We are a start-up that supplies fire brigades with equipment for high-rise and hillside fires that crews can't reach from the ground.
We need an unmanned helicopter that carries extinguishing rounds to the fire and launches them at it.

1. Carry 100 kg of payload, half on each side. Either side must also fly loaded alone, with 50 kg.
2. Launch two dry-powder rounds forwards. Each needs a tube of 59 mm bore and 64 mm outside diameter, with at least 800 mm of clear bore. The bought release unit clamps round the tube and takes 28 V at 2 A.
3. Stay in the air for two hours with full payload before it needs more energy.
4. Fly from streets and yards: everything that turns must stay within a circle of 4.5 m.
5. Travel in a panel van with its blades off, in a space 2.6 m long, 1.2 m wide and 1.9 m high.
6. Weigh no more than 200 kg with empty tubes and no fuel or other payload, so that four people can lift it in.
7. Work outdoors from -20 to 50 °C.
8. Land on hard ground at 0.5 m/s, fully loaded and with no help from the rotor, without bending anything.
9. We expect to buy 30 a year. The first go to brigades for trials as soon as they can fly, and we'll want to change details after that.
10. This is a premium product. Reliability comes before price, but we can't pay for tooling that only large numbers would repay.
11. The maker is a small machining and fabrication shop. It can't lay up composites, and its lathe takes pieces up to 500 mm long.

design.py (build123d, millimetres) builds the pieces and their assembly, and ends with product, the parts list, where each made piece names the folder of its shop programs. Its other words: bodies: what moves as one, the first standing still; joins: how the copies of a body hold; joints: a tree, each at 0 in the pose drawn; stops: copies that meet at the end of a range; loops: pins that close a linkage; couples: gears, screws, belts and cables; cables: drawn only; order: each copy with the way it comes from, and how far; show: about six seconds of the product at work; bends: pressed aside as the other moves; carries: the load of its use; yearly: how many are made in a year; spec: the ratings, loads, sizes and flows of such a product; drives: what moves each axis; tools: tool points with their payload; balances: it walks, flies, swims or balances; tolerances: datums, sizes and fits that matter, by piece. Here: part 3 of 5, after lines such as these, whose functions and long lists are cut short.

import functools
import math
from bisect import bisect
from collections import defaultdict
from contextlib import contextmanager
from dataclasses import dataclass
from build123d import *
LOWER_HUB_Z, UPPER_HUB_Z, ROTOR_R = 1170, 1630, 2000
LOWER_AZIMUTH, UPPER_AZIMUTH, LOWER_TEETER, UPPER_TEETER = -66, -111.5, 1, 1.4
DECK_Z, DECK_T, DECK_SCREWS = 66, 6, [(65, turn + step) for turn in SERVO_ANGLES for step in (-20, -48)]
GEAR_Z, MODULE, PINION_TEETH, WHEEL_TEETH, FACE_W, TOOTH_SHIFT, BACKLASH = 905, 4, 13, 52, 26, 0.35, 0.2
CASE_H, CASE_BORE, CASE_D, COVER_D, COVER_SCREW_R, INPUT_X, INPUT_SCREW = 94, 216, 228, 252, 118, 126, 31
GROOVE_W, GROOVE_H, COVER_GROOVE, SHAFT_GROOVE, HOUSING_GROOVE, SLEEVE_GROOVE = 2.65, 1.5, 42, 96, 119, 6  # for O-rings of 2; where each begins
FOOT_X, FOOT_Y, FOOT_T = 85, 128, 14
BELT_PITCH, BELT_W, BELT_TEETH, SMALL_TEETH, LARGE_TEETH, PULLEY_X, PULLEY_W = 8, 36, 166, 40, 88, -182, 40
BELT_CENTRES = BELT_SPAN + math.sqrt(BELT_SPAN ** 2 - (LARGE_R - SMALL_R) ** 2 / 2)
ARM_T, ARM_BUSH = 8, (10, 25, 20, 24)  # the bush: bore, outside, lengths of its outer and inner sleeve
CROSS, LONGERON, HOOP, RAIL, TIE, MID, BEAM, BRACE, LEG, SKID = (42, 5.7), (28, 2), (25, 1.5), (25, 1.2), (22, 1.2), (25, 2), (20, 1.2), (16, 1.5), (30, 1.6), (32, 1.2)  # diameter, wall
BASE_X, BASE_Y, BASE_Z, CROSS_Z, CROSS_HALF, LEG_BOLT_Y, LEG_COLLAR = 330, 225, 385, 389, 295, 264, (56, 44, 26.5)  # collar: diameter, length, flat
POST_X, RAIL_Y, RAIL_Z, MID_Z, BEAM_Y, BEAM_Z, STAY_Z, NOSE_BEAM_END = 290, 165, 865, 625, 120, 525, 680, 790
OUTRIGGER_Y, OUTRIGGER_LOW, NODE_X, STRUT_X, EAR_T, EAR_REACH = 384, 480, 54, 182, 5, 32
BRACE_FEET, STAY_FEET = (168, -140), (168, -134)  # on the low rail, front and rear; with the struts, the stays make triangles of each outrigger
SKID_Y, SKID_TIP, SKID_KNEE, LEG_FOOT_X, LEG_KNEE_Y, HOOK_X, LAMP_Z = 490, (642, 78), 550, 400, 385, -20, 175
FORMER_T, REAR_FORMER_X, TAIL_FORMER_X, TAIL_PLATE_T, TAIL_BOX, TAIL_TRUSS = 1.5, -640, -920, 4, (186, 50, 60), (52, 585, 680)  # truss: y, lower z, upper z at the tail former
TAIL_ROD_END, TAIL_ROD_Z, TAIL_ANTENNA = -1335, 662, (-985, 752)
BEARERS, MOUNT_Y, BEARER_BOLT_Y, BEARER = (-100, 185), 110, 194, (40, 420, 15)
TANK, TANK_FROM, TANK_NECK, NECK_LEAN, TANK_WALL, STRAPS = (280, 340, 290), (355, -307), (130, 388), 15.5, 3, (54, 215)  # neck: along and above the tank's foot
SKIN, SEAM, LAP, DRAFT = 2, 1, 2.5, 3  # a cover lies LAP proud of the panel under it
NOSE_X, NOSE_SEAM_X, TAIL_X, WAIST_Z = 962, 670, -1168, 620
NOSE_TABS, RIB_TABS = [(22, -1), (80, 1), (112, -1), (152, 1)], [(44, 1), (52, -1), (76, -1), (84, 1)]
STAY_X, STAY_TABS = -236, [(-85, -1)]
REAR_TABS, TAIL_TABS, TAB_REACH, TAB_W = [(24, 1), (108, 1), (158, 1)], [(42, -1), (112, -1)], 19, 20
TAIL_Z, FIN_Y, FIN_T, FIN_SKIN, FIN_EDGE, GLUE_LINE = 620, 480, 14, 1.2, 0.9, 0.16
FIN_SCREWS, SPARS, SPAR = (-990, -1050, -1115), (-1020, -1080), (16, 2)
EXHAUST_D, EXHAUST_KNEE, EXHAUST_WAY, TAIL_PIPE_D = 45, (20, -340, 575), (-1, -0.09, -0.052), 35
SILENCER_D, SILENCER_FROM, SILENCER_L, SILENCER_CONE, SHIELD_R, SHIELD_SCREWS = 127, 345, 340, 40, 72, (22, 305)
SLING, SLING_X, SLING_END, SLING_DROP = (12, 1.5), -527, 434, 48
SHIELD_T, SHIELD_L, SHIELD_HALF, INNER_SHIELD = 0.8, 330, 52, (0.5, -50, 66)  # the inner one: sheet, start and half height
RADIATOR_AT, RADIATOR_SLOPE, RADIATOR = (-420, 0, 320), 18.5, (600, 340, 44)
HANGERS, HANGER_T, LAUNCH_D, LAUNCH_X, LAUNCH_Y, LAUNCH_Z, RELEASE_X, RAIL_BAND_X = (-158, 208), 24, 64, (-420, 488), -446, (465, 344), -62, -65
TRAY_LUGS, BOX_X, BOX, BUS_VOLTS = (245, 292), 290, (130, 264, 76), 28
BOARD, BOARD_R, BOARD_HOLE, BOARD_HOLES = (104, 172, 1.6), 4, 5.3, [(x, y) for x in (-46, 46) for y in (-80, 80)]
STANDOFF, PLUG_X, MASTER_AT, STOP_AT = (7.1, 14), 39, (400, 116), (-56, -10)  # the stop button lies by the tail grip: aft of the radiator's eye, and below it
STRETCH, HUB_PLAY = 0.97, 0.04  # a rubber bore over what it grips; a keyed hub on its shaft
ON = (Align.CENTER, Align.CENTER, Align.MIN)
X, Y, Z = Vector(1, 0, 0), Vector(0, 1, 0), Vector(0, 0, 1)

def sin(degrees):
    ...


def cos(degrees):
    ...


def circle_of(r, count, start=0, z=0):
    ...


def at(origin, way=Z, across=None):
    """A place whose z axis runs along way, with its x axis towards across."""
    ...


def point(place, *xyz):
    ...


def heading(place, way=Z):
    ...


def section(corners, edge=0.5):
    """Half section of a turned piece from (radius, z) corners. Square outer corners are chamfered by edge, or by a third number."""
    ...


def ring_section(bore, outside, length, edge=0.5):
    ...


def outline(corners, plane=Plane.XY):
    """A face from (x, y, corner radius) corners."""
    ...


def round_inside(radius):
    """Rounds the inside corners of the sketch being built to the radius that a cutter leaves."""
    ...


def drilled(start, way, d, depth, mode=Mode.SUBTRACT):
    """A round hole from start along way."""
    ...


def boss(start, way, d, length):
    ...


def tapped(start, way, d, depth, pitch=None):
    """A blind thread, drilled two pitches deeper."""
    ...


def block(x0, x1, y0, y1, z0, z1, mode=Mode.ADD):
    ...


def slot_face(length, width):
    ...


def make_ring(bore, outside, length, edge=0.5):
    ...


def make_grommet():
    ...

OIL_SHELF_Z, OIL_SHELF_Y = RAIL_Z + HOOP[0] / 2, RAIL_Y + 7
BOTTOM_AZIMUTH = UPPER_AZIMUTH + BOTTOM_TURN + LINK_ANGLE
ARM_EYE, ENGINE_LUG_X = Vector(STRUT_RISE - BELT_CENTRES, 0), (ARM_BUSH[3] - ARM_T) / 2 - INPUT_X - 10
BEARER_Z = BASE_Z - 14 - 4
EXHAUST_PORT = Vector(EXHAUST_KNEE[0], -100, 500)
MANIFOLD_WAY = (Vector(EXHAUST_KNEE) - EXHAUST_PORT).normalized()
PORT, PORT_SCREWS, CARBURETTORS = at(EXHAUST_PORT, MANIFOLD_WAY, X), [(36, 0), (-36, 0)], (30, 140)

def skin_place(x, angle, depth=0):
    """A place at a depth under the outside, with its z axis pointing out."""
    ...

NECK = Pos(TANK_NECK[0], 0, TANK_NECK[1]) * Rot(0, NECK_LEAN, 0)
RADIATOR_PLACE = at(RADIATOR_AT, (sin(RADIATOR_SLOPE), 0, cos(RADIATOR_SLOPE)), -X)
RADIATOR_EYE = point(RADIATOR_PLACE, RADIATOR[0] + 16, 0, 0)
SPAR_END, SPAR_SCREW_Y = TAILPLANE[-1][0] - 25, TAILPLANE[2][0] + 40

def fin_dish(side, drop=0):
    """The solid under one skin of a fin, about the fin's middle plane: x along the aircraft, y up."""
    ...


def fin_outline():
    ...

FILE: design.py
def fin_skin(side):
    with BuildPart() as half:
        add(fin_dish(side))
        add(fin_dish(side, FIN_SKIN), mode=Mode.SUBTRACT)
        extrude(Pos(0, 0, side * GLUE_LINE / 2) * fin_outline(), FIN_T, dir=Z * side, mode=Mode.INTERSECT)
        for x in FIN_SCREWS:
            drilled((x, 0, 0), Z * side, 5.5, FIN_T)
    return half.part


def make_right_fin_skin():
    return fin_skin(1)


def make_left_fin_skin():
    return fin_skin(-1)


def make_fin_rib():
    with BuildPart() as rib:
        with BuildSketch():
            add(outline([(-1135, -240, 8), (-1030, -240, 8), (-979, -6, 10), (-1045, 250, 8), (-1135, 250, 8)]))
            for y0, y1, x0, x1 in ((-228, -22, -1040, -997), (238, 22, -1055, -1000)):
                add(outline([(-1123, y0, 6), (x0, y0, 6), (x1, y1, 6), (-1123, y1, 6)]), mode=Mode.SUBTRACT)
            with Locations([(x, 0) for x in FIN_SCREWS]):
                Circle(2.75, mode=Mode.SUBTRACT)
        extrude(amount=FIN_T / 2 - FIN_SKIN - 0.05, both=True)
    return rib.part

# ======== Tubes

@dataclass
class Tube:
    """A tube along the corners of its centre line, notched for the tubes that it is welded to. The piece starts along z from the first corner."""
    stock: tuple
    corners: list
    hosts: tuple = ()  # (a point on the other tube, its way, its diameter)
    radius: float = 0
    holes: tuple = ()  # (middle, way, diameter)

    @property
    def place(self):
        first, second, *rest = map(Vector, self.corners)
        ways = [rest[0] - second] if rest else [Vector(host[1]) for host in self.hosts] + [X, Y]
        return at(first, second - first, next(way for way in ways if way.cross(second - first).length > 1))

    @property
    def path(self):
        return [point(self.place.inverse(), Vector(corner)) for corner in self.corners]

    @property
    def cuts(self):
        """(start, way, diameter, depth) of the notches and holes."""
        back, reach = self.place.inverse(), self.stock[0]
        spans = [(spot, way, d, 2.5 * reach) for spot, way, d in self.hosts] + [(spot, way, d, reach / 2 + 1) for spot, way, d in self.holes]
        return [(point(back, Vector(spot) - Vector(way) * half), heading(back, way), d, 2 * half) for spot, way, d, half in spans]

    def mirrored(self):
        flip = lambda v: Vector(Vector(v).X, -Vector(v).Y, Vector(v).Z)
        hosts, holes = ([(flip(spot), flip(way), d) for spot, way, d in cuts] for cuts in (self.hosts, self.holes))
        return Tube(self.stock, [flip(corner) for corner in self.corners], hosts, self.radius, holes)


def tube(spec):
    d, wall = spec.stock
    with BuildPart() as piece:
        with BuildLine() as line:
            FilletPolyline(*spec.path, radius=spec.radius) if spec.radius else Line(*spec.path)
        with BuildSketch():
            Circle(d / 2)
            Circle(d / 2 - wall, mode=Mode.SUBTRACT)
        sweep(path=line.wire())
        for cut in spec.cuts:
            drilled(*cut)
    return piece.part


def strut(stock, start, end, first, last):
    """A straight tube between two others, each given as (way, stock), or None at a free end."""
    return Tube(stock, [start, end], [(spot, host[0], host[1][0]) for spot, host in ((start, first), (end, last)) if host])


def on_hoop(x, z):
    """A point in the leaning plane of the left side truss."""
    return Vector(x, BASE_Y + (RAIL_Y - BASE_Y) * (z - BASE_Z) / (RAIL_Z - BASE_Z), z)


def outboard(x, z):
    return Vector(x, OUTRIGGER_Y, z)


HOOP_WAY = (on_hoop(0, RAIL_Z) - on_hoop(0, BASE_Z)).normalized()
STRUT_WAY = (outboard(0, OUTRIGGER_LOW) - on_hoop(0, BASE_Z)).normalized()
STAY_WAY = (outboard(0, OUTRIGGER_LOW) - on_hoop(0, MID_Z)).normalized()
EYE_NECK = 16
LEG_FOOT, LEG_KNEE = Vector(LEG_FOOT_X, SKID_Y, SKID[0] / 2), Vector(BASE_X, LEG_KNEE_Y, CROSS_Z)
LEG_WAY = (LEG_KNEE - LEG_FOOT).normalized()
TAIL_BOX_Z = TAIL_ROD_Z - TIE[0] / 2 - TAIL_BOX[2] / 2
STAY_ROOT = on_hoop(-POST_X, STAY_Z)

CROSS_TUBE = Tube(CROSS, [(BASE_X, -CROSS_HALF, CROSS_Z), (BASE_X, CROSS_HALF, CROSS_Z)], holes=[((BASE_X, side * LEG_BOLT_Y, CROSS_Z), X, 6.4) for side in (1, -1)])  # holes on the neutral axis
LONGERON_TUBE = Tube(LONGERON, [on_hoop(x, BASE_Z) for x in (-BASE_X, BASE_X)], [((x, BASE_Y, CROSS_Z), Y, CROSS[0]) for x in (-BASE_X, BASE_X)])
HOOP_TUBE = Tube(HOOP, [on_hoop(POST_X, BASE_Z), on_hoop(POST_X, RAIL_Z), on_hoop(-POST_X, RAIL_Z), on_hoop(-POST_X, BASE_Z)], [(on_hoop(x, BASE_Z), X, LONGERON[0]) for x in (POST_X, -POST_X)], 75)
MID_RAIL = strut(MID, on_hoop(-POST_X, MID_Z), on_hoop(POST_X, MID_Z), (HOOP_WAY, HOOP), (HOOP_WAY, HOOP))
LOWER_DIAGONAL = strut(BRACE, on_hoop(-250, BASE_Z), on_hoop(-104, MID_Z), (X, LONGERON), (X, MID))
UPPER_DIAGONAL = strut(BRACE, on_hoop(250, MID_Z), on_hoop(FOOT_X + 10, RAIL_Z), (X, MID), (X, HOOP))
TANK_TIE = strut(TIE, on_hoop(POST_X, BEAM_Z), (POST_X, -on_hoop(0, BEAM_Z).Y, BEAM_Z), (HOOP_WAY, HOOP), (Vector(0, -HOOP_WAY.Y, HOOP_WAY.Z), HOOP))
NOSE_BEAM = strut(BEAM, (POST_X, BEAM_Y, BEAM_Z), (NOSE_BEAM_END, BEAM_Y, BEAM_Z), (Y, TIE), None)
BEAM_STRUT = Tube(BRACE, [(BASE_X, BEAM_Y, CROSS_Z), (BASE_X + 130, BEAM_Y, BEAM_Z)], [((BASE_X + 130, BEAM_Y, BEAM_Z), X, BEAM[0]), ((BASE_X, BEAM_Y, CROSS_Z), Y, CROSS[0])])
TAIL_BEAM = Tube(BEAM, [(-POST_X, BEAM_Y, BEAM_Z), (REAR_FORMER_X - 40, BEAM_Y, BEAM_Z), (TAIL_FORMER_X + 50, *TAIL_TRUSS[:2]), (TAIL_FORMER_X - 6, *TAIL_TRUSS[:2])],
                 [((-POST_X, BEAM_Y, BEAM_Z), Y, TIE[0])], 60)
TAIL_STAY = Tube(BRACE, [STAY_ROOT, (REAR_FORMER_X - 28, STAY_ROOT.Y, STAY_Z), (TAIL_FORMER_X + 50, TAIL_TRUSS[0], STAY_Z), (TAIL_FORMER_X - 6, TAIL_TRUSS[0], STAY_Z)], [(STAY_ROOT, HOOP_WAY, HOOP[0])], 50)
SLING_ARM = strut(SLING, (SLING_X, -STAY_ROOT.Y, STAY_Z), (SLING_X, -SLING_END, STAY_Z), (X, BRACE), None)
TAIL_SPAR = Tube(SPAR, [(0, -SPAR_END, TAIL_Z), (0, SPAR_END, TAIL_Z)], holes=[((0, side * SPAR_SCREW_Y, TAIL_Z), Z, 5) for side in (1, -1)])
TAIL_ROD = Tube(TIE, [(SPARS[0] - 10, 0, TAIL_ROD_Z), (TAIL_ROD_END + 4, 0, TAIL_ROD_Z)])

SKID_TUBE = Tube(SKID, [(-SKID_TIP[0], SKID_Y, SKID_TIP[1]), (-SKID_KNEE, SKID_Y, LEG_FOOT.Z), (SKID_KNEE, SKID_Y, LEG_FOOT.Z), (SKID_TIP[0], SKID_Y, SKID_TIP[1])], radius=130)
LEG_TUBE = Tube(LEG, [(BASE_X, BASE_Y - 30, CROSS_Z), LEG_KNEE, LEG_FOOT], [(LEG_FOOT, X, SKID[0])], 110, [((BASE_X, LEG_BOLT_Y, CROSS_Z), X, 6.4)])

LEFT_TOP_RAIL = Tube(RAIL, [outboard(-330, MID_Z), outboard(118, MID_Z)])
RIGHT_TOP_RAIL = Tube(RAIL, [outboard(-176, MID_Z), outboard(224, MID_Z)])
LOW_RAIL = Tube(RAIL, [outboard(-212, OUTRIGGER_LOW), outboard(224, OUTRIGGER_LOW)])
OUTRIGGER_POST, FRONT_BRACE, REAR_BRACE, AFT_BRACE = (strut(BRACE, outboard(low, OUTRIGGER_LOW), outboard(high, MID_Z), (X, RAIL), (X, RAIL))
                                                      for low, high in ((NODE_X, NODE_X), (BRACE_FEET[0], NODE_X + 32), (BRACE_FEET[1], NODE_X - 30), (-194, -250)))
OUTRIGGER_TIE = strut(BRACE, on_hoop(NODE_X, MID_Z) + Y * (EAR_REACH + EYE_NECK), outboard(NODE_X, MID_Z), None, (X, RAIL))
OUTRIGGER_STRUT = strut(BRACE, on_hoop(STRUT_X, BASE_Z) + STRUT_WAY * (EAR_REACH + EYE_NECK), outboard(STRUT_X, OUTRIGGER_LOW), None, (X, RAIL))


def outrigger_stay(k, side):
    """Holds the low rail up from the mid rail. It is notched for the brace at whose foot it ends."""
    x, (foot, head) = STAY_FEET[k], (FRONT_BRACE, REAR_BRACE)[k].corners
    stay = Tube(BRACE, [on_hoop(x, MID_Z) + STAY_WAY * (EAR_REACH + EYE_NECK), outboard(x, OUTRIGGER_LOW)], [(foot, X, RAIL[0]), (foot, (head - foot).normalized(), BRACE[0])])
    return stay if side > 0 else stay.mirrored()


def make_cross_tube():
    return tube(CROSS_TUBE)


def make_longeron():
    return tube(LONGERON_TUBE)


def make_hoop():
    return tube(HOOP_TUBE)


def make_mid_rail():
    return tube(MID_RAIL)


def make_lower_diagonal():
    return tube(LOWER_DIAGONAL)


def make_upper_diagonal():
    return tube(UPPER_DIAGONAL)


def make_tank_tie():
    return tube(TANK_TIE)


def make_nose_beam():
    return tube(NOSE_BEAM)


def make_beam_strut():
    return tube(BEAM_STRUT)


def make_left_tail_beam():
    return tube(TAIL_BEAM)


def make_right_tail_beam():
    return tube(TAIL_BEAM.mirrored())


def make_left_tail_stay():
    return tube(TAIL_STAY)


def make_right_tail_stay():
    return tube(TAIL_STAY.mirrored())


def make_sling_arm():
    return tube(SLING_ARM)


def make_tail_spar():
    return tube(TAIL_SPAR)


def make_tail_rod():
    return tube(TAIL_ROD)


def make_skid():
    return tube(SKID_TUBE)


def make_left_hand_leg():
    return tube(LEG_TUBE)


def make_right_hand_leg():
    return tube(LEG_TUBE.mirrored())


def make_left_top_rail():
    return tube(LEFT_TOP_RAIL)


def make_right_top_rail():
    return tube(RIGHT_TOP_RAIL)


def make_low_rail():
    return tube(LOW_RAIL)


def make_outrigger_post():
    return tube(OUTRIGGER_POST)


def make_front_brace():
    return tube(FRONT_BRACE)


def make_rear_brace():
    return tube(REAR_BRACE)


def make_aft_brace():
    return tube(AFT_BRACE)


def make_outrigger_tie():
    return tube(OUTRIGGER_TIE)


def make_outrigger_strut():
    return tube(OUTRIGGER_STRUT)


def make_left_front_stay():
    return tube(outrigger_stay(0, 1))


def make_right_front_stay():
    return tube(outrigger_stay(0, -1))


def make_left_rear_stay():
    return tube(outrigger_stay(1, 1))


def make_right_rear_stay():
    return tube(outrigger_stay(1, -1))


def make_tail_box():
    long, wide, high = TAIL_BOX
    with BuildPart() as box:
        with BuildSketch(Plane.YZ):
            RectangleRounded(wide, high, 3)
            RectangleRounded(wide - 3, high - 3, 1.5, mode=Mode.SUBTRACT)
        extrude(amount=-long)
        for hole in TAIL_BOX_HOLES:
            drilled(*hole)
    return box.part


TAIL_BOX_AT = Vector(TAIL_FORMER_X - FORMER_T / 2 - TAIL_PLATE_T, 0, TAIL_BOX_Z)
TAIL_BOX_HOLES = [(Vector(x, -TAIL_BOX[1] / 2, TAIL_Z) - TAIL_BOX_AT, Y, SPAR[0], TAIL_BOX[1]) for x in SPARS]


# ======== Plates of the frame

def plate(face, thick, holes=()):
    """A flat piece with (x, y, diameter) holes."""
    with BuildPart() as piece:
        with BuildSketch():
            add(face)
            for x, y, d in holes:
                with Locations((x, y)):
                    Circle(d / 2, mode=Mode.SUBTRACT)
        extrude(amount=thick)
    return piece.part


def ear(host, reach, wide=20):
    """An eye that stands out from a tube, about the tube's centre."""
    return plate(outline([(0, -wide / 2), (reach + 10, -10, 9), (reach + 10, 10, 9), (0, wide / 2)]), EAR_T, [(0, 0, host[0]), (reach, 0, 6.4)])


RADIATOR_FOOT = point(RADIATOR_PLACE, -16, 0, 0)
RADIATOR_REACH = RADIATOR_FOOT - Vector(-BASE_X, 0, CROSS_Z)
RADIATOR_EAR_Y = 145


def make_longeron_ear():
    return ear(LONGERON, EAR_REACH, 24)


def make_rail_ear():
    return ear(MID, EAR_REACH, 21)


def make_radiator_ear():
    return ear(CROSS, RADIATOR_REACH.length, 31)


def make_radiator_post():
    """Its tab carries the stop button."""
    high, (x, y) = TAIL_BOX_Z - TAIL_BOX[2] / 2 - RADIATOR_EYE.Z, STOP_AT
    corners = [(10, -10, 9), (14, high), (-14, high), (-12, y + 19, 5), (x - 19, y + 19, 18), (x - 19, y - 19, 18), (x + 16, y - 19, 14), (-16, -10, 10)]
    return plate(outline(corners), EAR_T, [(0, 0, 6.4), (x, y, 22.4)])


def make_strut_eye():
    tongue = math.sqrt((BRACE[0] / 2 - BRACE[1]) ** 2 - EAR_T ** 2 / 4) - 0.1
    side = [(-10, 10, 9), (EYE_NECK, BRACE[0] / 2), (EYE_NECK, tongue), (EYE_NECK + 16, tongue, 2)]
    return plate(outline(side + [(x, -y, *r) for x, y, *r in side[::-1]]), EAR_T, [(0, 0, 6.4)])


def make_gearbox_lug():
    return plate(outline([(-19, -14, 12), (19, -14, 12), (24, RAIL_Y - FOOT_Y + 10, 3), (-24, RAIL_Y - FOOT_Y + 10, 3)]), 6, [(0, 0, 11)])


def make_floor_lug():
    return plate(outline([(-15, -14, 10), (15, -14, 10), (18, BASE_Y - BEARER_BOLT_Y + 10, 3), (-18, BASE_Y - BEARER_BOLT_Y + 10, 3)]), 4, [(0, 0, 9)])


def make_tail_plate():
    """Leads the tail box's loads into the four tubes of the truss."""
    y, low, high = TAIL_TRUSS
    side = [(y + 16, low - 16, 16), (y + 14, high + 14, 14)]
    holes = [(side * y, z, stock[0] + 0.3) for z, stock in ((low, BEAM), (high, BRACE)) for side in (1, -1)]
    return plate(outline(side + [(-y, z, r) for y, z, r in side[::-1]]), TAIL_PLATE_T, [*holes, (0, TAIL_BOX_Z, 32)])


def make_firewall():
    low, high = BEAM_Z + 16, RAIL_Z - 85
    side = [(on_hoop(0, z).Y + 6, z - low, 6) for z in (low, high)]
    return plate(outline(side + [(-y, z, r) for y, z, r in side[::-1]]), 0.8, [(y, STAY_Z - low, BRACE[0] + 8) for y in (STAY_ROOT.Y, -STAY_ROOT.Y)])


GUSSET_PLACE = at(LEG_FOOT, X.cross(LEG_WAY), X)
GUSSET_LEAN = math.degrees(math.acos(LEG_WAY.X))


def make_gusset():
    """In the plane of a leg and its skid, about the point where their centre lines meet."""
    on_leg = lambda y: ((LEG[0] / 2 + y * cos(GUSSET_LEAN)) / sin(GUSSET_LEAN), y)
    low = SKID[0] / 2
    return plate(outline([(on_leg(low)[0] + 8, low), (108, low), (108, low + 5), on_leg(low + 58), on_leg(low + 8)]), 2, [(26, low + 21, 24), (53, low + 15, 15), (73, low + 11, 9)])


def make_skid_hook():
    """Takes the axle of a ground-handling wheel."""
    low = SKID[0] / 2
    return plate(outline([(-26, low), (26, low), (20, low + 25, 20), (24, low + 72, 24), (-24, low + 72, 20), (-24, low + 44, 3), (-13, low + 44, 3), (-13, low + 59, 7), (9, low + 59, 10),
                          (6, low + 22, 14), (-22, low + 8, 6)]), 6)


def make_leg_collar():
    d, length, flat = LEG_COLLAR
    with BuildPart() as collar:
        revolve(ring_section(CROSS[0] + 0.2, d, length, 1.5), Axis.Z)
        for side in (1, -1):
            block(side * flat, side * d, -d, d, 0, length, Mode.SUBTRACT)
        drilled((-d / 2, 0, length / 2), X, 6.4, d)
    return collar.part


def antenna_post(length, both):
    with BuildPart() as post:
        revolve(section([(0, 0), (8, 0), (8, length), (0, length)]), Axis.Z)
        tapped(Z * length, -Z, 8, 14)
        if both:
            tapped((0, 0, 0), Z, 5, 12)
    return post.part


def make_tail_antenna_post():
    return antenna_post(TAIL_ANTENNA[1] - TAIL_ROD_Z + TIE[0] / 2, False)


# ======== Formers: each lies about its own station

def tab(x, angle, way):
    """A tab that lies flat under the shell: the centre of its bend, the ways across and along it, and the place of its hole."""
    seat = skin_place(x + way * TAB_REACH, angle, SKIN)
    normal, spread = heading(seat), math.degrees(TAB_W / 2 / (seat.position - Vector(x, 0, WAIST_Z)).length)
    sag = max((seat.position - skin_place(x + way * reach, angle + turn, SKIN).position).dot(normal) for reach in (2, TAB_REACH, TAB_REACH + 10) for turn in (spread, 0, -spread))
    hole = seat.position - normal * (sag + 0.12) - X * x
    across, along = X.cross(normal).normalized(), heading(seat, X) * way
    centre = hole - normal * 2 * FORMER_T
    centre -= along * (centre.X - way * 1.5 * FORMER_T) / along.X
    return centre, across, along, at(hole, normal)


def former(x, tabs, edge, holes, window=None):
    """tabs are (angle, way); edge lists the other corners as (angle, y, z), in the same order round it."""
    corners = [(angle, (y, z)) for angle, y, z in edge]
    for angle, way in tabs:
        centre, across, *_ = tab(x, angle, way)
        corners += [(angle + step, tuple(centre - across * step * TAB_W / 2)[1:]) for step in (-1, 1)]
    with BuildPart() as piece:
        with BuildSketch(Plane.YZ):
            add(outline([corner for _, corner in sorted(corners)]))
            for y, z, d in holes:
                with Locations((y, z)):
                    Circle(d / 2, mode=Mode.SUBTRACT)
            if window:
                with Locations((0, window[0])):
                    RectangleRounded(*window[1:], mode=Mode.SUBTRACT)
        extrude(amount=FORMER_T / 2, both=True)
        for angle, way in tabs:
            centre, across, along, hole = tab(x, angle, way)
            normal, start = heading(hole), centre - across * TAB_W / 2
            inner, outer = ([start + ray * r for ray in (-X * way, (normal - X * way).normalized(), normal)] for r in (FORMER_T, 2 * FORMER_T))
            tip = along * ((hole.position - centre).dot(along) + 9)
            lines = [inner[2], inner[2] + tip, outer[2] + tip, outer[2]]
            profile = Wire([Edge.make_three_point_arc(*inner), *(Edge.make_line(a, b) for a, b in zip(lines, lines[1:])), Edge.make_three_point_arc(*outer[::-1]), Edge.make_line(outer[0], inner[0])])
            extrude(Face(profile), TAB_W, dir=across)
            drilled(hole.position, -normal, 6.4, FORMER_T)
    return piece.part


def both_sides(tabs):
    return [(angle * side, way) for angle, way in tabs for side in (1, -1)]


def ring_former(x, tabs, tubes, window):
    free = [angle for angle in range(-172, 180, 8) if all(abs(angle - other) > 10 for other, _ in both_sides(tabs))]
    edge = [(angle, *tuple(skin_place(x, angle, 10).position)[1:]) for angle in free]
    return former(x, both_sides(tabs), edge, [(y * side, z, stock[0] + 0.3) for y, z, stock in tubes for side in (1, -1)], window)


NOSE_GROMMET = (55, 498)


def make_nose_former():
    return ring_former(NOSE_SEAM_X, NOSE_TABS, [(BEAM_Y, BEAM_Z, BEAM), (*NOSE_GROMMET, (39.7,))], (680, 370, 270, 125))


def make_rear_former():
    return ring_former(REAR_FORMER_X, REAR_TABS, [(BEAM_Y, BEAM_Z, BEAM), (STAY_ROOT.Y, STAY_Z, BRACE)], (675, 300, 270, 120))


def make_tail_former():
    return ring_former(TAIL_FORMER_X, TAIL_TABS, [(*TAIL_TRUSS[:2], BEAM), (TAIL_TRUSS[0], STAY_Z, BRACE)], (712, 40, 24, 11))

def side_rib(side):
    """Stands on the mid rail and the hoop, under the shell's middle seam."""
    low, high = on_hoop(0, MID_Z), on_hoop(0, RAIL_Z)
    edge = [(0, high.Y, high.Z), (1, high.Y, high.Z + 30), *((angle, *tuple(skin_place(0, angle, 10).position)[1:]) for angle in (58, 66)), (100, low.Y + 30, low.Z - 9), (101, low.Y, low.Z - 9),
            (102, low.Y, low.Z + 9), (103, low.Y + 45, low.Z + 45), (104, low.Y + 35, high.Z - 80), (105, high.Y + 12, high.Z - 12)]
    with BuildPart() as rib:
        add(former(0, RIB_TABS, edge, [(low.Y, low.Z, MID[0]), (high.Y, high.Z, HOOP[0])]))
        if side < 0:
            mirror(about=Plane.XZ, mode=Mode.REPLACE)
    return rib.part


def make_left_rib():
    return side_rib(1)


def make_right_rib():
    return side_rib(-1)


def make_panel_stay():
    """Stands on the right mid rail, and holds the rear panel off the exhaust."""
    rail = on_hoop(0, MID_Z)
    return former(STAY_X, STAY_TABS, [(-101, -rail.Y, rail.Z + 6), (-100, -rail.Y, rail.Z - 9)], [(-rail.Y, rail.Z, MID[0])])


# ======== Exhaust: the silencer lies along z, with its x axis outboard

PIPE_WAY = Vector(EXHAUST_WAY).normalized()
SILENCER_PLACE = at(Vector(EXHAUST_KNEE) + PIPE_WAY * SILENCER_FROM, PIPE_WAY, -Y)
EXHAUST_HEADER = Tube((EXHAUST_D, 1.5), [EXHAUST_PORT - MANIFOLD_WAY * 8, EXHAUST_KNEE, point(SILENCER_PLACE, 0, 0, 12 - SILENCER_CONE)], radius=90)
EXHAUST_WRAP = Tube((EXHAUST_D + 5, 2.45), [EXHAUST_PORT + MANIFOLD_WAY * 70, EXHAUST_KNEE, point(SILENCER_PLACE, 0, 0, -SILENCER_CONE - 12)], radius=EXHAUST_HEADER.radius)
TAIL_PIPE = Tube((TAIL_PIPE_D, 1.5), [point(SILENCER_PLACE, 0, y, SILENCER_L + z) for y, z in ((0, -110), (0, 52), (-62, 100))], radius=70)
SLING_AT = SILENCER_PLACE.position + PIPE_WAY * (SLING_X - SILENCER_PLACE.position.X) / PIPE_WAY.X
SLING_PIN = Tube((8, 4), [SLING_AT + Z * (SILENCER_D / 2 + 0.35), (SLING_X, SLING_AT.Y, STAY_Z - SLING_DROP), (SLING_X, SLING_AT.Y - 50, STAY_Z - SLING_DROP)], radius=12)


def make_exhaust_header():
    return tube(EXHAUST_HEADER)


def make_exhaust_wrap():
    """Keeps the header's heat off the shell."""
    return tube(EXHAUST_WRAP)


def make_exhaust_flange():
    return plate(slot_face(96, 62), 6, [(0, 0, EXHAUST_D + 0.3), *((x, y, 9) for x, y in PORT_SCREWS)])


def make_tail_pipe():
    return tube(TAIL_PIPE)


def make_silencer_shell():
    return make_ring(SILENCER_D - 2, SILENCER_D, SILENCER_L, 0)


def cone_mandrel():
    """The inside of the silencer's cone, from its inlet outward."""
    return [(EXHAUST_D / 2 + 0.2, -SILENCER_CONE), (EXHAUST_D / 2 + 8, -SILENCER_CONE), (SILENCER_D / 2 - 1, -8), (SILENCER_D / 2 - 1, 0)]


def make_silencer_cone():
    inlet, heel, knee, rim = cone_mandrel()
    with BuildPart() as cone:
        revolve(section([inlet, heel, knee, rim, (rim[0] + 1, 0), (knee[0] + 1, knee[1] - 0.4), (heel[0] + 0.4, heel[1] - 1), (inlet[0], inlet[1] - 1)], 0), Axis.Z)
    return cone.part


def make_silencer_end():
    return plate(Circle(SILENCER_D / 2), 1.5, [(0, 0, TAIL_PIPE_D + 0.3)])


def make_silencer_baffle():
    return plate(Circle(SILENCER_D / 2 - 1.1), 1.5, [(p.X, p.Y, 14) for p in circle_of(40, 10)])


def shield_cutouts():
    """The outer shield's outline and its louvres, seen from outboard: along the silencer, and up."""
    edge = outline([(0, -30, 26), (SHIELD_L, -SHIELD_HALF, 44), (SHIELD_L, SHIELD_HALF, 44), (70, SHIELD_HALF, 120), (0, 26, 22)])
    louvres = [outline([(x - 16, 28, 3), (x + 8, 28, 3), (x + 46, -26, 3), (x + 22, -26, 3)]) for x in (58, 106, 154)]
    slits = [(Location((x, 10), 90) * slot_face(14, 3)).face() for x in (242, 254, 266, 278)] + [(Pos(256, -23) * slot_face(48, 3)).face()]
    return edge, [*louvres, outline([(190, 28, 3), (230, 28, 3), (220, -10, 3)]), *slits]


def inner_shield_edge():
    _, start, half = INNER_SHIELD
    return outline([(start, -half, 12), (SHIELD_L, -half, 12), (SHIELD_L, half, 12), (start, half, 12)])


def shield(thick, edge, louvres=()):
    side_view, start = Plane(origin=(0, 0, 0), x_dir=Z, z_dir=-X), edge.bounding_box().min.X - 5
    with BuildPart() as sheet:
        revolve(ring_section(2 * SHIELD_R, 2 * (SHIELD_R + thick), SHIELD_L + 5 - start, 0).moved(Pos(0, 0, start)), Axis.Z)
        extrude(side_view * edge, 100, dir=X, mode=Mode.INTERSECT)
        for louvre in louvres:
            extrude(side_view * louvre, 100, dir=X, mode=Mode.SUBTRACT)
        for z in SHIELD_SCREWS:
            drilled((SHIELD_R - 2, 0, z), X, 5.5, 5)
        outside = sheet.faces().filter_by(GeomType.CYLINDER).sort_by(SortBy.AREA)[-2:].sort_by(Axis.X)[-1]
        thicken(outside, -thick, mode=Mode.REPLACE)  # the edges stand square to the sheet
    return sheet.part


def make_heat_shield():
    return shield(SHIELD_T, *shield_cutouts())


def make_inner_shield():
    """Polished, with air on both sides, it keeps the silencer's glow off the shell and the rear tank."""
    return shield(INNER_SHIELD[0], inner_shield_edge())


def make_shield_boss():
    return make_ring(5, 11, SHIELD_R - SILENCER_D / 2 - 0.2)


def make_sling_pin():
    with BuildPart() as pin:
        with BuildLine() as line:
            FilletPolyline(*SLING_PIN.path, radius=SLING_PIN.radius)
        with BuildSketch():
            Circle(SLING_PIN.stock[0] / 2)
        sweep(path=line.wire())
    return pin.part


def make_exhaust_hanger():
    block_face = outline([(-40, -SLING_DROP - 16, 14), (40, -SLING_DROP - 16, 14), (40, 17, 20), (-40, 17, 20)])
    return plate(block_face, 22, [(0, 0, STRETCH * SLING[0]), (0, -SLING_DROP, STRETCH * SLING_PIN.stock[0]), (-22, -SLING_DROP / 2, 16), (22, -SLING_DROP / 2, 16)])


# ======== Cooling and fuel inside

FAN_SCREWS = [(x, y) for x in (70, 530) for y in (-160, 160)]
RADIATOR_OUTLET, HOSE_BORES = (18, 145), (25, 19, 8)
HEADER_FOOT, HEADER_H = Vector(-1055, 152, 385), 128
HEADER_STUBS = [(HEADER_FOOT + Z * 14, Vector(0.8, 0, -0.6), HOSE_BORES[0]), (HEADER_FOOT + Z * 28, -X, HOSE_BORES[2])]  # inlet and air bleed


def make_radiator():
    long, wide, thick = RADIATOR
    with BuildPart() as core:
        with Locations((long / 2, 0)):
            Box(long, wide, thick)
        fillet(core.edges().filter_by(Axis.Y), 6)
        for k in range(15):
            block(40, long - 40, 20 * k - 147, 20 * k - 133, thick / 2 - 2, thick / 2, Mode.SUBTRACT)
        for side in (1, -1):
            block(40, long - 40, side * (wide / 2 - 4), side * wide / 2, 6 - thick / 2, thick / 2 - 6, Mode.SUBTRACT)
        for x, y, reach in ((-16, RADIATOR_EAR_Y, -1), (-16, -RADIATOR_EAR_Y - 6, -1), (long + 16, EAR_T / 2, 1)):
            block(x + reach * 9, x - reach * 20, y, y + 6, -10, 10)
            drilled((x, y, 0), Y, 6.4, 6)
        boss((*RADIATOR_OUTLET, -thick / 2), -Z, HOSE_BORES[1], 30)
        back, top = RADIATOR_PLACE.inverse(), HEADER_FOOT + Z * HEADER_H
        for spot, way, d, length in ((HEADER_FOOT, Z, 42, HEADER_H), (top, Z, 48, 12), (top - Z * 18, X, 28, 80), *((*stub, 50) for stub in HEADER_STUBS)):
            boss(point(back, spot), heading(back, way), d, length)
        for x, y in FAN_SCREWS:
            drilled((x, y, -thick / 2), Z, 5, 9)
    return core.part


def make_fan_shroud():
    with BuildPart() as shroud:
        with BuildSketch():
            with Locations((RADIATOR[0] / 2, 0)):
                RectangleRounded(RADIATOR[0] - 80, RADIATOR[1], 10)
        extrude(amount=-4)
        for z, long, wide, r in ((-4, 510, 304, 14), (-72, 496, 280, 50)):
            with BuildSketch(Plane.XY.offset(z)):
                with Locations((RADIATOR[0] / 2, 0)):
                    RectangleRounded(long, wide, r)
        loft()
        for x in (RADIATOR[0] / 2 - 122, RADIATOR[0] / 2 + 122):
            boss((x, 0, -70), -Z, 236, 18)
            with BuildSketch(Plane.XY):
                with Locations((x, 0)):
                    Circle(112)
                    Circle(48, mode=Mode.SUBTRACT)
                    for angle in range(0, 180, 20):
                        Rectangle(230, 5, rotation=angle, mode=Mode.SUBTRACT)
            extrude(amount=-88, mode=Mode.SUBTRACT)
            boss((x, 0, -70), -Z, 92, 32)
        for x, y in FAN_SCREWS:
            drilled((x, y, 0), -Z, 5.5, 4)
    return shroud.part


TANK_OUTLET, VALVE_DROP = Vector(135, 92, 0), 34


def tank_body(wall=0):
    long, wide, high = TANK
    with BuildPart(mode=Mode.PRIVATE) as body:
        block(wall, long - wall, wall - wide / 2, wide / 2 - wall, wall, high - wall)
        fillet(body.edges(), 40 - wall)
        with Locations(NECK * Pos(0, 0, -wall)):
            Cylinder(32 - wall, 130, align=(Align.CENTER, Align.CENTER, Align.MAX))
        fillet(body.edges().filter_by(GeomType.CIRCLE).sort_by(Axis.Z)[-1], 8 - wall)
        fillet(body.edges().filter_by(GeomType.ELLIPSE), 8 + wall)
    return body.part


TANK_HOLES = [(NECK.position, -heading(NECK), 40, 8), (TANK_OUTLET, Z, 13, 8)]


def make_tank():
    with BuildPart() as tank:
        add(tank_body())
        add(tank_body(TANK_WALL), mode=Mode.SUBTRACT)
        for hole in TANK_HOLES:
            drilled(*hole)
    return tank.part


def make_tank_bush():
    waist = 6.5 / STRETCH
    with BuildPart() as bush:
        revolve(section([(4.5, -3), (10, -3), (10, 0, 0), (waist, 0), (waist, TANK_WALL + 0.3), (7.5, TANK_WALL + 0.3, 0), (6, 8, 0), (4.5, 8)]), Axis.Z)
    return bush.part


def make_tank_valve():
    stem = 4.5 / STRETCH
    with BuildPart() as valve:
        revolve(section([(2, -VALVE_DROP), (3.2, -VALVE_DROP), (3.2, -22), (7, -22), (7, -3), (stem, -3), (stem, 9, 1), (2, 9)]), Axis.Z)
        boss((0, -5, -13), -Y, 8, 7)
        block(-10, 10, -15, -12, -16, -10)
    return valve.part


def make_tank_strap():
    """Round the tank, with a turn round each beam; the tank lies on these turns."""
    wide, high, low = TANK[1] / 2, TANK[2], -BEAM[0] - 1
    with BuildPart() as strap:
        with BuildSketch(Plane.YZ):
            for over, mode in ((1, Mode.ADD), (0, Mode.SUBTRACT)):
                side = [(BEAM_Y + 6.5 + over / 2, low - over, 10 + over), (wide + over, 22 - over / 2, 30 + over), (wide + over, high + over, 40 + over)]
                add(outline(side + [(-y, z, r) for y, z, r in side[::-1]]), mode=mode)
            with Locations([(y, low + BEAM[0] / 2) for y in (BEAM_Y, -BEAM_Y)]):
                Circle(BEAM[0] / 2 + 1.2)
                Circle(BEAM[0] / 2, mode=Mode.SUBTRACT)
        extrude(amount=12, both=True)
    return strap.part


def make_filler_cap():
    with BuildPart() as cap:
        revolve(section([(0, -14), (20 / STRETCH, -14, 1), (20 / STRETCH, 0), (23, 0), (23, 22), (46, 22, 0), (46, 26, 0), (38, 31, 0), (0, 31)]), Axis.Z)
        block(-24, 24, -7, 7, 31, 35)
    return cap.part


# ======== Rack

def clamp_screws(d):
    return [side * (d / 2 + 7) for side in (1, -1)]


def clamp_cap(d, wide, screw):
    """Half a clamp round z, on the side of +x; it stands 0.5 short of the split, so that the screws squeeze the tube."""
    reach = clamp_screws(d)[0] + 6.5
    with BuildPart() as cap:
        with BuildSketch():
            Circle(d / 2 + 5)
            RectangleRounded(2 * CAP_EAR, 2 * reach, 2)
            round_inside(4.2)
            Circle(d / 2, mode=Mode.SUBTRACT)
            with Locations((0.5, 0)):
                Rectangle(100, 200, align=(Align.MAX, Align.CENTER), mode=Mode.SUBTRACT)
        extrude(amount=wide / 2, both=True)
        for y in clamp_screws(d):
            drilled((0, y, 0), X, screw + 0.6, CAP_EAR)
            drilled((CAP_EAR, y, 0), X, 1.75 * screw, d)
    return cap.part


CAP_EAR = 10.5
HANGER_SEATS = [(0, z - MID_Z, RAIL[0], 1) for z in (MID_Z, OUTRIGGER_LOW)] + [(OUTRIGGER_Y + LAUNCH_Y, z - MID_Z, LAUNCH_D, -1) for z in LAUNCH_Z]  # x, y, bore, side of the cap


def make_rail_cap():
    return clamp_cap(RAIL[0], HANGER_T, 6)


def make_tube_cap():
    return clamp_cap(LAUNCH_D, HANGER_T, 6)


def make_rack_hanger():
    """About the top rail: x inboard, y up."""
    (_, top, *_), (_, low, *_), (out, upper, *_), (_, lower, *_) = HANGER_SEATS
    with BuildPart() as hanger:
        with BuildSketch():
            add(outline([(-0.5, top + 27), (-24, top + 27, 8), (-30, upper + 75, 30), (out + 0.5, upper + 47), (out + 0.5, lower - 47), (-30, lower - 47, 8), (-10, lower - 10, 30), (-10, low - 40, 12),
                         (-0.5, low - 27)]))
            for x, y, d, _ in HANGER_SEATS:
                with Locations((x, y)):
                    Circle(d / 2, mode=Mode.SUBTRACT)
            with Locations((-14, -65)):
                SlotOverall(62, 13, rotation=90, mode=Mode.SUBTRACT)
        extrude(amount=HANGER_T / 2, both=True)
        for x, y, d, side in HANGER_SEATS:
            for step in clamp_screws(d):
                tapped((x - side * 0.5, y + step, 0), -X * side, 6, 11)
    return hanger.part


LATCH_HOLE = (Vector(LAUNCH_D / 2, 0, RELEASE_X - LAUNCH_X[0]), -X, 12, 6)  # the release unit's latch and firing contact reach the round through it


def make_launch_tube():
    with BuildPart() as barrel:
        revolve(ring_section(LAUNCH_D - 5, LAUNCH_D, LAUNCH_X[1] - LAUNCH_X[0], 0), Axis.Z)
        drilled(*LATCH_HOLE)
    return barrel.part


def make_breech_plug():
    bore = LAUNCH_D / 2 - 2.5
    with BuildPart() as plug:
        revolve(section([(0, 0), (bore - 4, 0), (bore - 4, -14), (bore - 0.05, -14), (bore - 0.05, 0), (LAUNCH_D / 2, 0), (LAUNCH_D / 2, 5, 1), (0, 5)]), Axis.Z)
    return plug.part


def make_release_unit():
    """Round a launch tube along z, with x up."""
    with BuildPart() as unit:
        Cylinder(LAUNCH_D / 2 + 3, 26)
        block(LAUNCH_D / 2, LAUNCH_D / 2 + 28, -13, 13, -40, 18)
        boss((LAUNCH_D / 2 + 11, 0, 18), Z, 12, 14)
        boss((LAUNCH_D / 2 + 22, 8, -40), -Z, 8, 140)  # cocking rod
        block(-LAUNCH_D / 2 - 14, 0, -6, 6, -10, 10)
        Hole(LAUNCH_D / 2, 100)
    return unit.part


# ======== Lamps, on the front legs

LAMP_REACH = 42


def make_lamp_cap():
    return clamp_cap(LEG[0], 16, 5)


def make_lamp_bracket():
    reach = clamp_screws(LEG[0])[0] + 6.5
    with BuildPart() as bracket:
        extrude(outline([(-0.5, reach), (-20, reach, 4), (-LAMP_REACH - 16, 13, 12), (-LAMP_REACH - 16, -13, 12), (-20, -reach, 4), (-0.5, -reach)]), 8, both=True)
        Hole(LEG[0] / 2, 10)
        drilled((-LAMP_REACH, 0, -8), Z, 8.5, 16)
        for y in clamp_screws(LEG[0]):
            tapped((-0.5, y, 0), -X, 5, 11)
    return bracket.part


def studded(corners, stud=12, d=8):
    """A round unit that hangs under a threaded stud."""
    with BuildPart() as unit:
        revolve(section([(0, stud), (d / 2, stud), (d / 2, 0), *corners]), Axis.Z)
    return unit.part


def make_lamp():
    return studded([(18, 0), (18, -12), (16, -12), (16, -44, 0), (11, -52, 0), (0, -52)], 27)


# ======== Electrics

TRAY_Z, TRAY_T = BEARER_Z - 3, 3
BOX_SCREWS, BOX_EAR = [(x * (BOX[0] / 2 - 8), y * (BOX[1] / 2 + 8)) for x in (1, -1) for y in (1, -1)], 6
LOWER_SERVOS, UPPER_SERVOS = ([f"{rotor}_{k}" for k in (1, 2, 3)] for rotor in ("lower", "upper"))
TUBES = ["upper_tube", "lower_tube"]
# The board's plugs, no two alike, by column: the circuits in each, the place of the first along the board, and their pitch
COLUMNS = {-1: [(["battery"], 55, 0), (["generator"], 28, 0), (LOWER_SERVOS, -4, 8.4), (["oil"], -39, 0), (["fans"], -53, 0), (["lamps"], -66, 0)],
           1: [(UPPER_SERVOS, 54, 8.4), (["avionics"], 17, 0), (["engine"], 2, 0), (["pump"], -12, 0), (["stop"], -31, 0), (TUBES, -53, 6)]}
TERMINALS = {name: (side * PLUG_X, y - pitch * k) for side, plugs in COLUMNS.items() for names, y, pitch in plugs for k, name in enumerate(names)} | {"link": (0, 75)}
BOARD_PLACE = Pos(BOX_X, 0, TRAY_Z + TRAY_T - STANDOFF[1]) * Rot(0, 180, 0)  # it hangs under the tray, so that plugs and fuses lie open when the box is off
GROMMETS = {side: (BOX_X - 15, side * 103) for side in (1, -1)}
WHIPS, REGULATOR_AT, PUMP_AT, PUMP_STUBS = [(298, -150), (430, -120)], (405, 50), (405, -50), (28, 12, -24)
UNIT_SCREWS = [(x, y) for x in (-30, 30) for y in (-25, 25)]
SHELF_Z, SHELF_T, SHELF_X = BEAM_Z + BEAM[0] / 2, 2, 738
BATTERY_AT, AUTOPILOT_AT, NOSE_ANTENNA, CAMERA_X = (SHELF_X, -72), (SHELF_X, 68), (SHELF_X, 0, 200), 832


def make_belly_tray():
    side = [(222, BEARER_BOLT_Y + 16, 8), (310, BEARER_BOLT_Y + 16, 8), (365, 150, 20), (452, 140, 20)]
    holes = [(x, y * BEARER_BOLT_Y, 9) for x in TRAY_LUGS for y in (1, -1)] + [(*spot, 8.5) for spot in WHIPS] + [(*spot, 40) for spot in GROMMETS.values()]
    holes += [(*MASTER_AT, 22.4)] + [(BOX_X + x, y, STANDOFF[0]) for x, y in BOARD_HOLES]
    holes += [(BOX_X + x, y, 6.4) for x, y in BOX_SCREWS] + [(cx + x, cy + y, 5.5) for cx, cy in (REGULATOR_AT, PUMP_AT) for x, y in UNIT_SCREWS]
    return plate(outline(side + [(x, -y, r) for x, y, r in side[::-1]]), TRAY_T, holes)


def make_avionics_shelf():
    side = [(NOSE_SEAM_X + 8, BEAM_Y + 12, 5), (NOSE_BEAM_END + 6, BEAM_Y + 12, 15), (NOSE_BEAM_END + 20, 30, 20), (CAMERA_X + 18, 18, 12)]
    holes = [(cx + x, cy + y, 5.5) for cx, cy in (BATTERY_AT, AUTOPILOT_AT) for x, y in UNIT_SCREWS] + [(*NOSE_ANTENNA[:2], 5.5), (CAMERA_X, 0, 6.4)]
    return plate(outline(side + [(x, -y, r) for x, y, r in side[::-1]]), SHELF_T, holes)


def make_nose_antenna_post():
    return antenna_post(NOSE_ANTENNA[2], True)


ENTRY_SEATS = [Vector(), *circle_of(12.5, 9)]
ENTRY_LEADS = {1: {"battery": 7, "generator": 6, "avionics": 5, "lower_1": 5, "lower_2": 5, "fans": 5, "lower_3": 5, "oil": 5, "lamps": 3},
               -1: {"link": 8, "stop": 5, "pump": 4, "engine": 5, "upper_3": 5, "upper_2": 5, "upper_1": 5, "upper_tube": 4, "lower_tube": 4, "lamps": 3}}  # diameters, seat by seat


def make_cable_entry(leads):
    """A split grommet that is squeezed in its hole, and whose insert grips each lead."""
    with BuildPart() as entry:
        add(make_grommet())
        boss((0, 0, 0), Z, 40 / STRETCH, TRAY_T)
        boss((0, 0, -2), Z, 35, 7)
        for seat, d in zip(ENTRY_SEATS, leads.values()):
            drilled(seat - Z * 2, Z, d, 7)
    return entry.part


def make_power_box():
    """A cover: nothing is fast to it."""
    long, wide, high = BOX
    with BuildPart() as box:
        with BuildSketch():
            RectangleRounded(long, wide, 7)
        extrude(amount=high)
        fillet(box.edges().group_by(Axis.Z)[0], 3)
        with BuildSketch(Plane.XY.offset(high)):
            with GridLocations(long - 16, 0, 2, 1):
                RectangleRounded(16, wide + 30, 7)
            with Locations(BOX_SCREWS):
                Circle(2.75, mode=Mode.SUBTRACT)
        extrude(amount=-BOX_EAR)
        with BuildSketch(Plane.XY.offset(3)):
            RectangleRounded(long - 6, wide - 6, 4)
        extrude(amount=high, mode=Mode.SUBTRACT)
        for side in (1, -1):
            drilled((side * (long / 2 - 7), 0, 0), Z, 3, 3)  # drains
    return box.part


def make_power_board():
    with BuildPart() as board:
        with BuildSketch():
            RectangleRounded(*BOARD[:2], BOARD_R)
            with Locations(BOARD_HOLES):
                Circle(BOARD_HOLE / 2, mode=Mode.SUBTRACT)
        extrude(amount=BOARD[2])
    return board.part


def make_stop_button():
    with BuildPart() as button:
        revolve(section([(0, -30), (9, -30), (9, -14), (11, -14), (11, 0), (15, 0), (15, 8), (9, 8), (9, 14), (20, 14), (20, 20, 0), (12, 25, 0), (0, 26)]), Axis.Z)
    return button.part


def make_master_switch():
    with BuildPart() as switch:
        revolve(section([(0, -30), (9, -30), (9, -14), (11, -14), (11, 0), (15, 0), (15, 5), (0, 5)]), Axis.Z)
        block(-13, 13, -3, 3, 5, 14)
    return switch.part


def case_unit(long, wide, high, fins=0):
    """A cased unit with four tapped feet and a socket on the side of +x."""
    with BuildPart() as unit:
        Box(long, wide, high, align=ON)
        fillet(unit.edges().filter_by(Axis.Z), 5)
        for k in range(fins):
            y = (k + 1) * wide / (fins + 1) - wide / 2
            block(-long, long, y - 3, y + 3, high - 10, high, Mode.SUBTRACT)
        boss((long / 2, 0, 16), X, 22, 6)
        for x, y in UNIT_SCREWS:
            drilled((x, y, 0), Z, 5, 10)
    return unit.part


def make_battery():
    return case_unit(104, 116, 120)


def make_autopilot():
    return case_unit(104, 106, 76, 8)


def make_regulator():
    return case_unit(76, 80, 32, 7)


def make_fuel_pump():
    with BuildPart() as pump:
        block(-38, 38, -32, 32, 0, 10)
        boss((-38, 0, 28), X, 44, 76)
        for x in PUMP_STUBS:
            boss((x, 0, 40), Z, 6.4, 22)
        for x, y in UNIT_SCREWS:
            drilled((x, y, 0), Z, 5, 10)
    return pump.part


def make_blade_antenna():
    return studded([(11, 0), (11, -18), (9, -20, 0), (7.5, -90, 0), (2.5, -215, 0), (0, -215)], 14)


def make_whip_antenna():
    return studded([(9, 0), (9, -24), (6, -26, 0), (6, -90, 0), (1.5, -100, 0), (1.5, -278, 0), (0, -278)], 14)


def make_satellite_antenna():
    return studded([(54, 0, 1), (54, -10, 0), (44, -18, 0), (0, -20)], 11)


def make_camera():
    with BuildPart() as camera:
        add(studded([(14, 0), (14, -50), (0, -50)], 8, 5))
        block(-22, 22, -20, 20, -56, -48)
        for side in (1, -1):
            block(-7, 7, side * 17, side * 21, -86, -50)
        with Locations((0, 0, -78)):
            Sphere(19)
        boss((0, 0, -78), (1, 0, -0.3), 22, 24)
    return camera.part


def make_tail_grip():
    with BuildPart() as handle:
        revolve(section([(STRETCH * TIE[0] / 2, 0), (16, 0), (16, 6, 0), (14, 10, 0), (14, 124, 3), (0, 124), (0, 120), (STRETCH * TIE[0] / 2, 120)]), Axis.Z)
    return handle.part

# ======== Layout: where each copy lies, what it moves with, what it is joined to, and how it comes in

PLACES, BODIES, JOINS, STEPS = defaultdict(list), {"frame": []}, [], [[]]
JOINTS, LOOPS = [], []
SIDES = (1, -1)


def listed(vector):
    return [round(v, 4) for v in Vector(vector)]


def copy(name, place, body="frame", **joins):
    PLACES[name].append(place)
    label = f"{name}-{len(PLACES[name])}"
    BODIES.setdefault(body, []).append(label)
    JOINS.extend([label, other, kind] for kind, others in joins.items() for other in ([others] if isinstance(others, str) else others))
    return label


def step(labels, way, travel, then=None):
    """Copies come from a way; then is the move that lies before that one, further out."""
    way = Vector(way).normalized()
    STEPS[-1].append({"put": list(labels), **({"from": listed(way), "travel": travel} if then is None else {"path": [listed(way * travel), listed(then)]})})


def put(name, place, way, travel, body="frame", **joins):
    label = copy(name, place, body, **joins)
    step([label], way, travel)
    return label


def wound(name, place, body="frame", how="wound", **joins):
    STEPS[-1].append({"put": [copy(name, place, body, **joins)], "in_place": how})


def o_ring(name, place, z, body="frame"):
    wound(name, place * Pos(0, 0, z + GROOVE_W / 2), body, "opened")  # flexed into its groove


@contextmanager
def group(name, way, travel, then=None):
    """What is put inside is built aside, and comes in as one."""
    STEPS.append([])
    yield
    steps = STEPS.pop()
    STEPS[-1].append({"group": name, "steps": steps})
    step(["@" + name], way, travel, then)


def fasten(name, place, spots=((0, 0, 0),), body="frame", travel=0, then=None, **joins):
    """Screws or nuts at spots of a place. They come in along its z axis."""
    labels = [copy(name, place * Pos(spot), body, **joins) for spot in spots]
    step(labels, heading(place), travel or (int(name.split("x")[-1]) + 2 if "x" in name else 14), then)


def under(place, z=0):
    """The place at z, turned over."""
    return place * Pos(0, 0, z) * Rot(180, 0, 0)


def bolt(screw, nut, place, grip, body="frame", travel=0, then=None):
    fasten(screw, place, body=body, travel=travel, then=then)
    fasten(nut, under(place, -grip), body=body, travel=travel, then=then)


def bearing(name, place, way, travel, housing, shaft, **joins):
    step([copy(f"{name} outer ring", place, housing, **joins), copy(f"{name} inner ring", place, shaft)], way, travel)


def seen(vector, sx=1, sy=1):
    vector = Vector(vector)
    return Vector(vector.X * sx, vector.Y * sy, vector.Z)


def across(place, sx=1, sy=1):
    """The same place on another side, for a piece that is symmetric about its own xz plane."""
    return at(seen(place.position, sx, sy), seen(heading(place), sx, sy), seen(heading(place, X), sx, sy))


def joint(name, on, moves, spot, axis, kind="hinge", **more):
    JOINTS.append({"name": name, "type": kind, "on": on, "moves": moves, "at": listed(spot), "axis": listed(axis), **more})


def ball_loop(first, second, spot):
    LOOPS.append({"between": [first, second], "at": listed(spot), "type": "ball"})


# ---- Frame, TIG welded in a jig

HAND = {1: "Left", -1: "Right"}
EARS = [*((on_hoop(x, BASE_Z), STRUT_WAY, "Longeron ear") for x in (STRUT_X, -STRUT_X)), (on_hoop(NODE_X, MID_Z), Y, "Rail ear"), *((on_hoop(x, MID_Z), STAY_WAY, "Rail ear") for x in STAY_FEET)]
LUG_ANTENNA_X = 112


def side_truss(side):
    up, out = seen(HOOP_WAY, 1, side), Y * side
    longeron = put("Longeron", Rot(0, 0, 0 if side > 0 else 180) * LONGERON_TUBE.place, Z, 30)
    lower = put("Lower diagonal", across(LOWER_DIAGONAL.place, 1, side), up, 30, weld=longeron)
    rail = put("Mid rail", across(MID_RAIL.place, 1, side), up, 30, weld=lower)
    upper = [put("Upper diagonal", across(UPPER_DIAGONAL.place, end, side), up, 30, weld=rail) for end in SIDES]
    hoop = put("Hoop", across(HOOP_TUBE.place, 1, side), up, 500, weld=[longeron, rail, *upper])
    for x in (FOOT_X, -FOOT_X):
        put("Gearbox lug", at((x, side * FOOT_Y, RAIL_Z + HOOP[0] / 2), Z, X * side), Z, 20, weld=hoop)
    for x in (*BEARERS, *TRAY_LUGS, *([LUG_ANTENNA_X] if side < 0 else [])):
        put("Floor lug", at((x, side * BEARER_BOLT_Y, BEARER_Z), Z, X * side), -Z, 20, weld=longeron)
    for spot, way, name in EARS:
        put(name, at(seen(spot, 1, side) + X * EAR_T / 2, X, seen(way, 1, side)), seen(way, 1, side), 20, weld=rail if name == "Rail ear" else longeron)
    put(f"{HAND[side]} rib", Pos(), out, 60, weld=[rail, hoop])
    if side < 0:
        put("Panel stay", Pos(STAY_X, 0), out, 20, weld=rail)
    return longeron, hoop


def tail_truss(ties, hoops):
    rear = put("Rear former", Pos(REAR_FORMER_X, 0), X, 30)
    tubes = []
    for side in SIDES:
        beam, stay = (spec if side > 0 else spec.mirrored() for spec in (TAIL_BEAM, TAIL_STAY))
        tubes.append(put(f"{HAND[side]} tail beam", beam.place, -X, 400, weld=[rear, ties[-1]]))
        tubes.append(put(f"{HAND[side]} tail stay", stay.place, -X, 400, weld=[rear, hoops[side]]))
    put("Sling arm", SLING_ARM.place, -Y, 20, weld=tubes[3])
    last = put("Tail former", Pos(TAIL_FORMER_X, 0), -X, 30, weld=tubes)
    doubler = put("Tail plate", at((TAIL_BOX_AT.X, 0, 0), X, Y), -X, 30, weld=[last, *tubes])
    box = put("Tail box", Pos(TAIL_BOX_AT), -X, 30, weld=doubler)
    for x in SPARS:
        put("Tail spar", Pos(x, 0) * TAIL_SPAR.place, Y, 2 * SPAR_END, weld=box)
    put("Tail rod", TAIL_ROD.place, Z, 30, weld=box)
    put("Tail antenna post", Pos(TAIL_ANTENNA[0], 0, TAIL_BOX_Z + TAIL_BOX[2] / 2), Z, 30, weld=box)
    put("Radiator post", at(RADIATOR_EYE + Y * EAR_T / 2, -Y, X), -Z, 30, weld=box)
    return tubes[::2]


def weld_frame():
    longerons, hoops = {}, {}
    longerons[1], hoops[1] = side_truss(1)
    crosses = {end: put("Cross tube", across(CROSS_TUBE.place, end), X * end, 40, weld=longerons[1]) for end in SIDES}
    ties = {end: put("Tank tie", across(TANK_TIE.place, end), -Y, 40, weld=hoops[1]) for end in SIDES}
    with group("right truss", -Y, 150):
        longerons[-1], hoops[-1] = side_truss(-1)
    JOINS.extend([[longerons[-1], tube_copy, "weld"] for tube_copy in crosses.values()] + [[hoops[-1], tie, "weld"] for tie in ties.values()])
    for end in SIDES:
        put("Firewall", at((end * (POST_X + HOOP[0] / 2), 0, BEAM_Z + 16), X * end, Y * end), X * end, 30, weld=list(hoops.values()))
    put("Oil shelf", Pos(0, 0, OIL_SHELF_Z), Z, 20, weld=list(hoops.values()))
    with group("tail truss", -X, 60):
        beams = {-1: tail_truss(ties, hoops)}
    beams[1] = [put("Nose beam", across(NOSE_BEAM.place, 1, side), X, 30, weld=ties[1]) for side in SIDES]
    for end in SIDES:
        for side, beam in zip(SIDES, beams[end]):
            put("Beam strut", across(BEAM_STRUT.place, end, side), (end, 0, -0.05), 60, weld=[beam, crosses[end]])
    put("Nose former", Pos(NOSE_SEAM_X, 0), X, 160, weld=beams[1])
    put("Avionics shelf", Pos(0, 0, SHELF_Z), Z, 20, weld=beams[1])
    for y in (RADIATOR_EAR_Y - EAR_T, -RADIATOR_EAR_Y):
        put("Radiator ear", at((-BASE_X, y, CROSS_Z), Y, RADIATOR_REACH), RADIATOR_REACH, 30, weld=crosses[-1])
    formers = [("Nose former-1", NOSE_SEAM_X, both_sides(NOSE_TABS)), ("Rear former-1", REAR_FORMER_X, both_sides(REAR_TABS)), ("Tail former-1", TAIL_FORMER_X, both_sides(TAIL_TABS)),
               ("Panel stay-1", STAY_X, STAY_TABS), *((f"{HAND[side]} rib-1", 0, [(angle * side, way) for angle, way in RIB_TABS]) for side in SIDES)]
    for label, x, tabs in formers:
        for angle, way in tabs:
            fasten("Clinch nut", under(Pos(x, 0) * tab(x, angle, way)[3], -FORMER_T), press=label)
    fasten("Clinch nut", Pos(CAMERA_X, 0, SHELF_Z + SHELF_T), press="Avionics shelf-1")


def fit_skid(side):
    out = Y * side
    for end in SIDES:
        put("Leg collar", at((end * BASE_X, side * (LEG_BOLT_Y - LEG_COLLAR[1] / 2), CROSS_Z), out, X), out, 70)
    with group(f"{HAND[side].lower()} skid", out, 120):
        skid = put("Skid", across(SKID_TUBE.place, 1, side), Z, 30)
        for end in SIDES:
            spec, name = (LEG_TUBE, "Left hand leg") if end == side else (LEG_TUBE.mirrored(), "Right hand leg")
            leg = put(name, Rot(0, 0, 0 if end > 0 else 180) * spec.place, seen(LEG_WAY, end, side), 30, weld=skid)
            flat = at(seen(LEG_FOOT, end, side), seen(heading(GUSSET_PLACE), end, side) * end * side, X * end)
            put("Gusset", flat * Pos(0, 0, -1), heading(flat, (1, 1, 0)), 30, weld=[skid, leg])
        put("Skid hook", at((HOOK_X, side * SKID_Y + 3, LEG_FOOT.Z), -Y, X), Z, 20, weld=skid)
        for tip, knee in (SKID_TUBE.corners[:2], SKID_TUBE.corners[:1:-1]):
            fasten("Skid plug", at(seen(tip, 1, side), Vector(tip) - Vector(knee)), press=skid)
    for end in SIDES:
        bolt("Bolt M6x65", "Lock nut M6", at((end * (BASE_X + LEG_COLLAR[2]), side * LEG_BOLT_Y, CROSS_Z), X * end), 2 * LEG_COLLAR[2])
    spot = LEG_FOOT + LEG_WAY * (LAMP_Z - LEG_FOOT.Z) / LEG_WAY.Z
    clamp, leg = at(seen(spot, 1, side), seen(LEG_WAY, 1, side), out), f"{HAND[side]} hand leg-{1 if side > 0 else 2}"
    put("Lamp bracket", clamp, -heading(clamp, X), 30, clamp=leg)
    put("Lamp cap", clamp, heading(clamp, X), 30, clamp=leg)
    fasten("Locking screw M5x20", clamp * at((CAP_EAR, 0, 0), X, Y), [(y, 0, 0) for y in clamp_screws(LEG[0])])
    put("Red lamp" if side > 0 else "Green lamp", clamp * Pos(-LAMP_REACH, 0, -8), -heading(clamp), 30)
    fasten("Lock nut M8", clamp * Pos(-LAMP_REACH, 0, 8))
    return clamp


# ---- Gearbox

APEX = Pos(0, 0, GEAR_Z)
HALVES = {"lower": APEX, "upper": under(APEX)}  # the lower rotor is driven and steered from above the gearbox, the upper one from below
ROTORS = {"lower": Pos(0, 0, LOWER_HUB_Z) * Rot(0, 0, LOWER_AZIMUTH), "upper": Pos(0, 0, UPPER_HUB_Z) * Rot(0, 0, UPPER_AZIMUTH)}
SHAFTS = {"lower": APEX * Rot(0, 0, LOWER_AZIMUTH), "upper": under(APEX * Rot(0, 0, BOTTOM_AZIMUTH))}
INPUT = at(Z * GEAR_Z, -X, Z)
BELT = INPUT * Pos(0, 0, -PULLEY_X)
CRANK = BELT * Pos(-BELT_CENTRES, 0) * Rot(0, 0, 180 / SMALL_TEETH)

ARM_EYE_PLACE = INPUT * Pos(ARM_EYE + Z * (INPUT_X + 10 + ARM_T / 2))
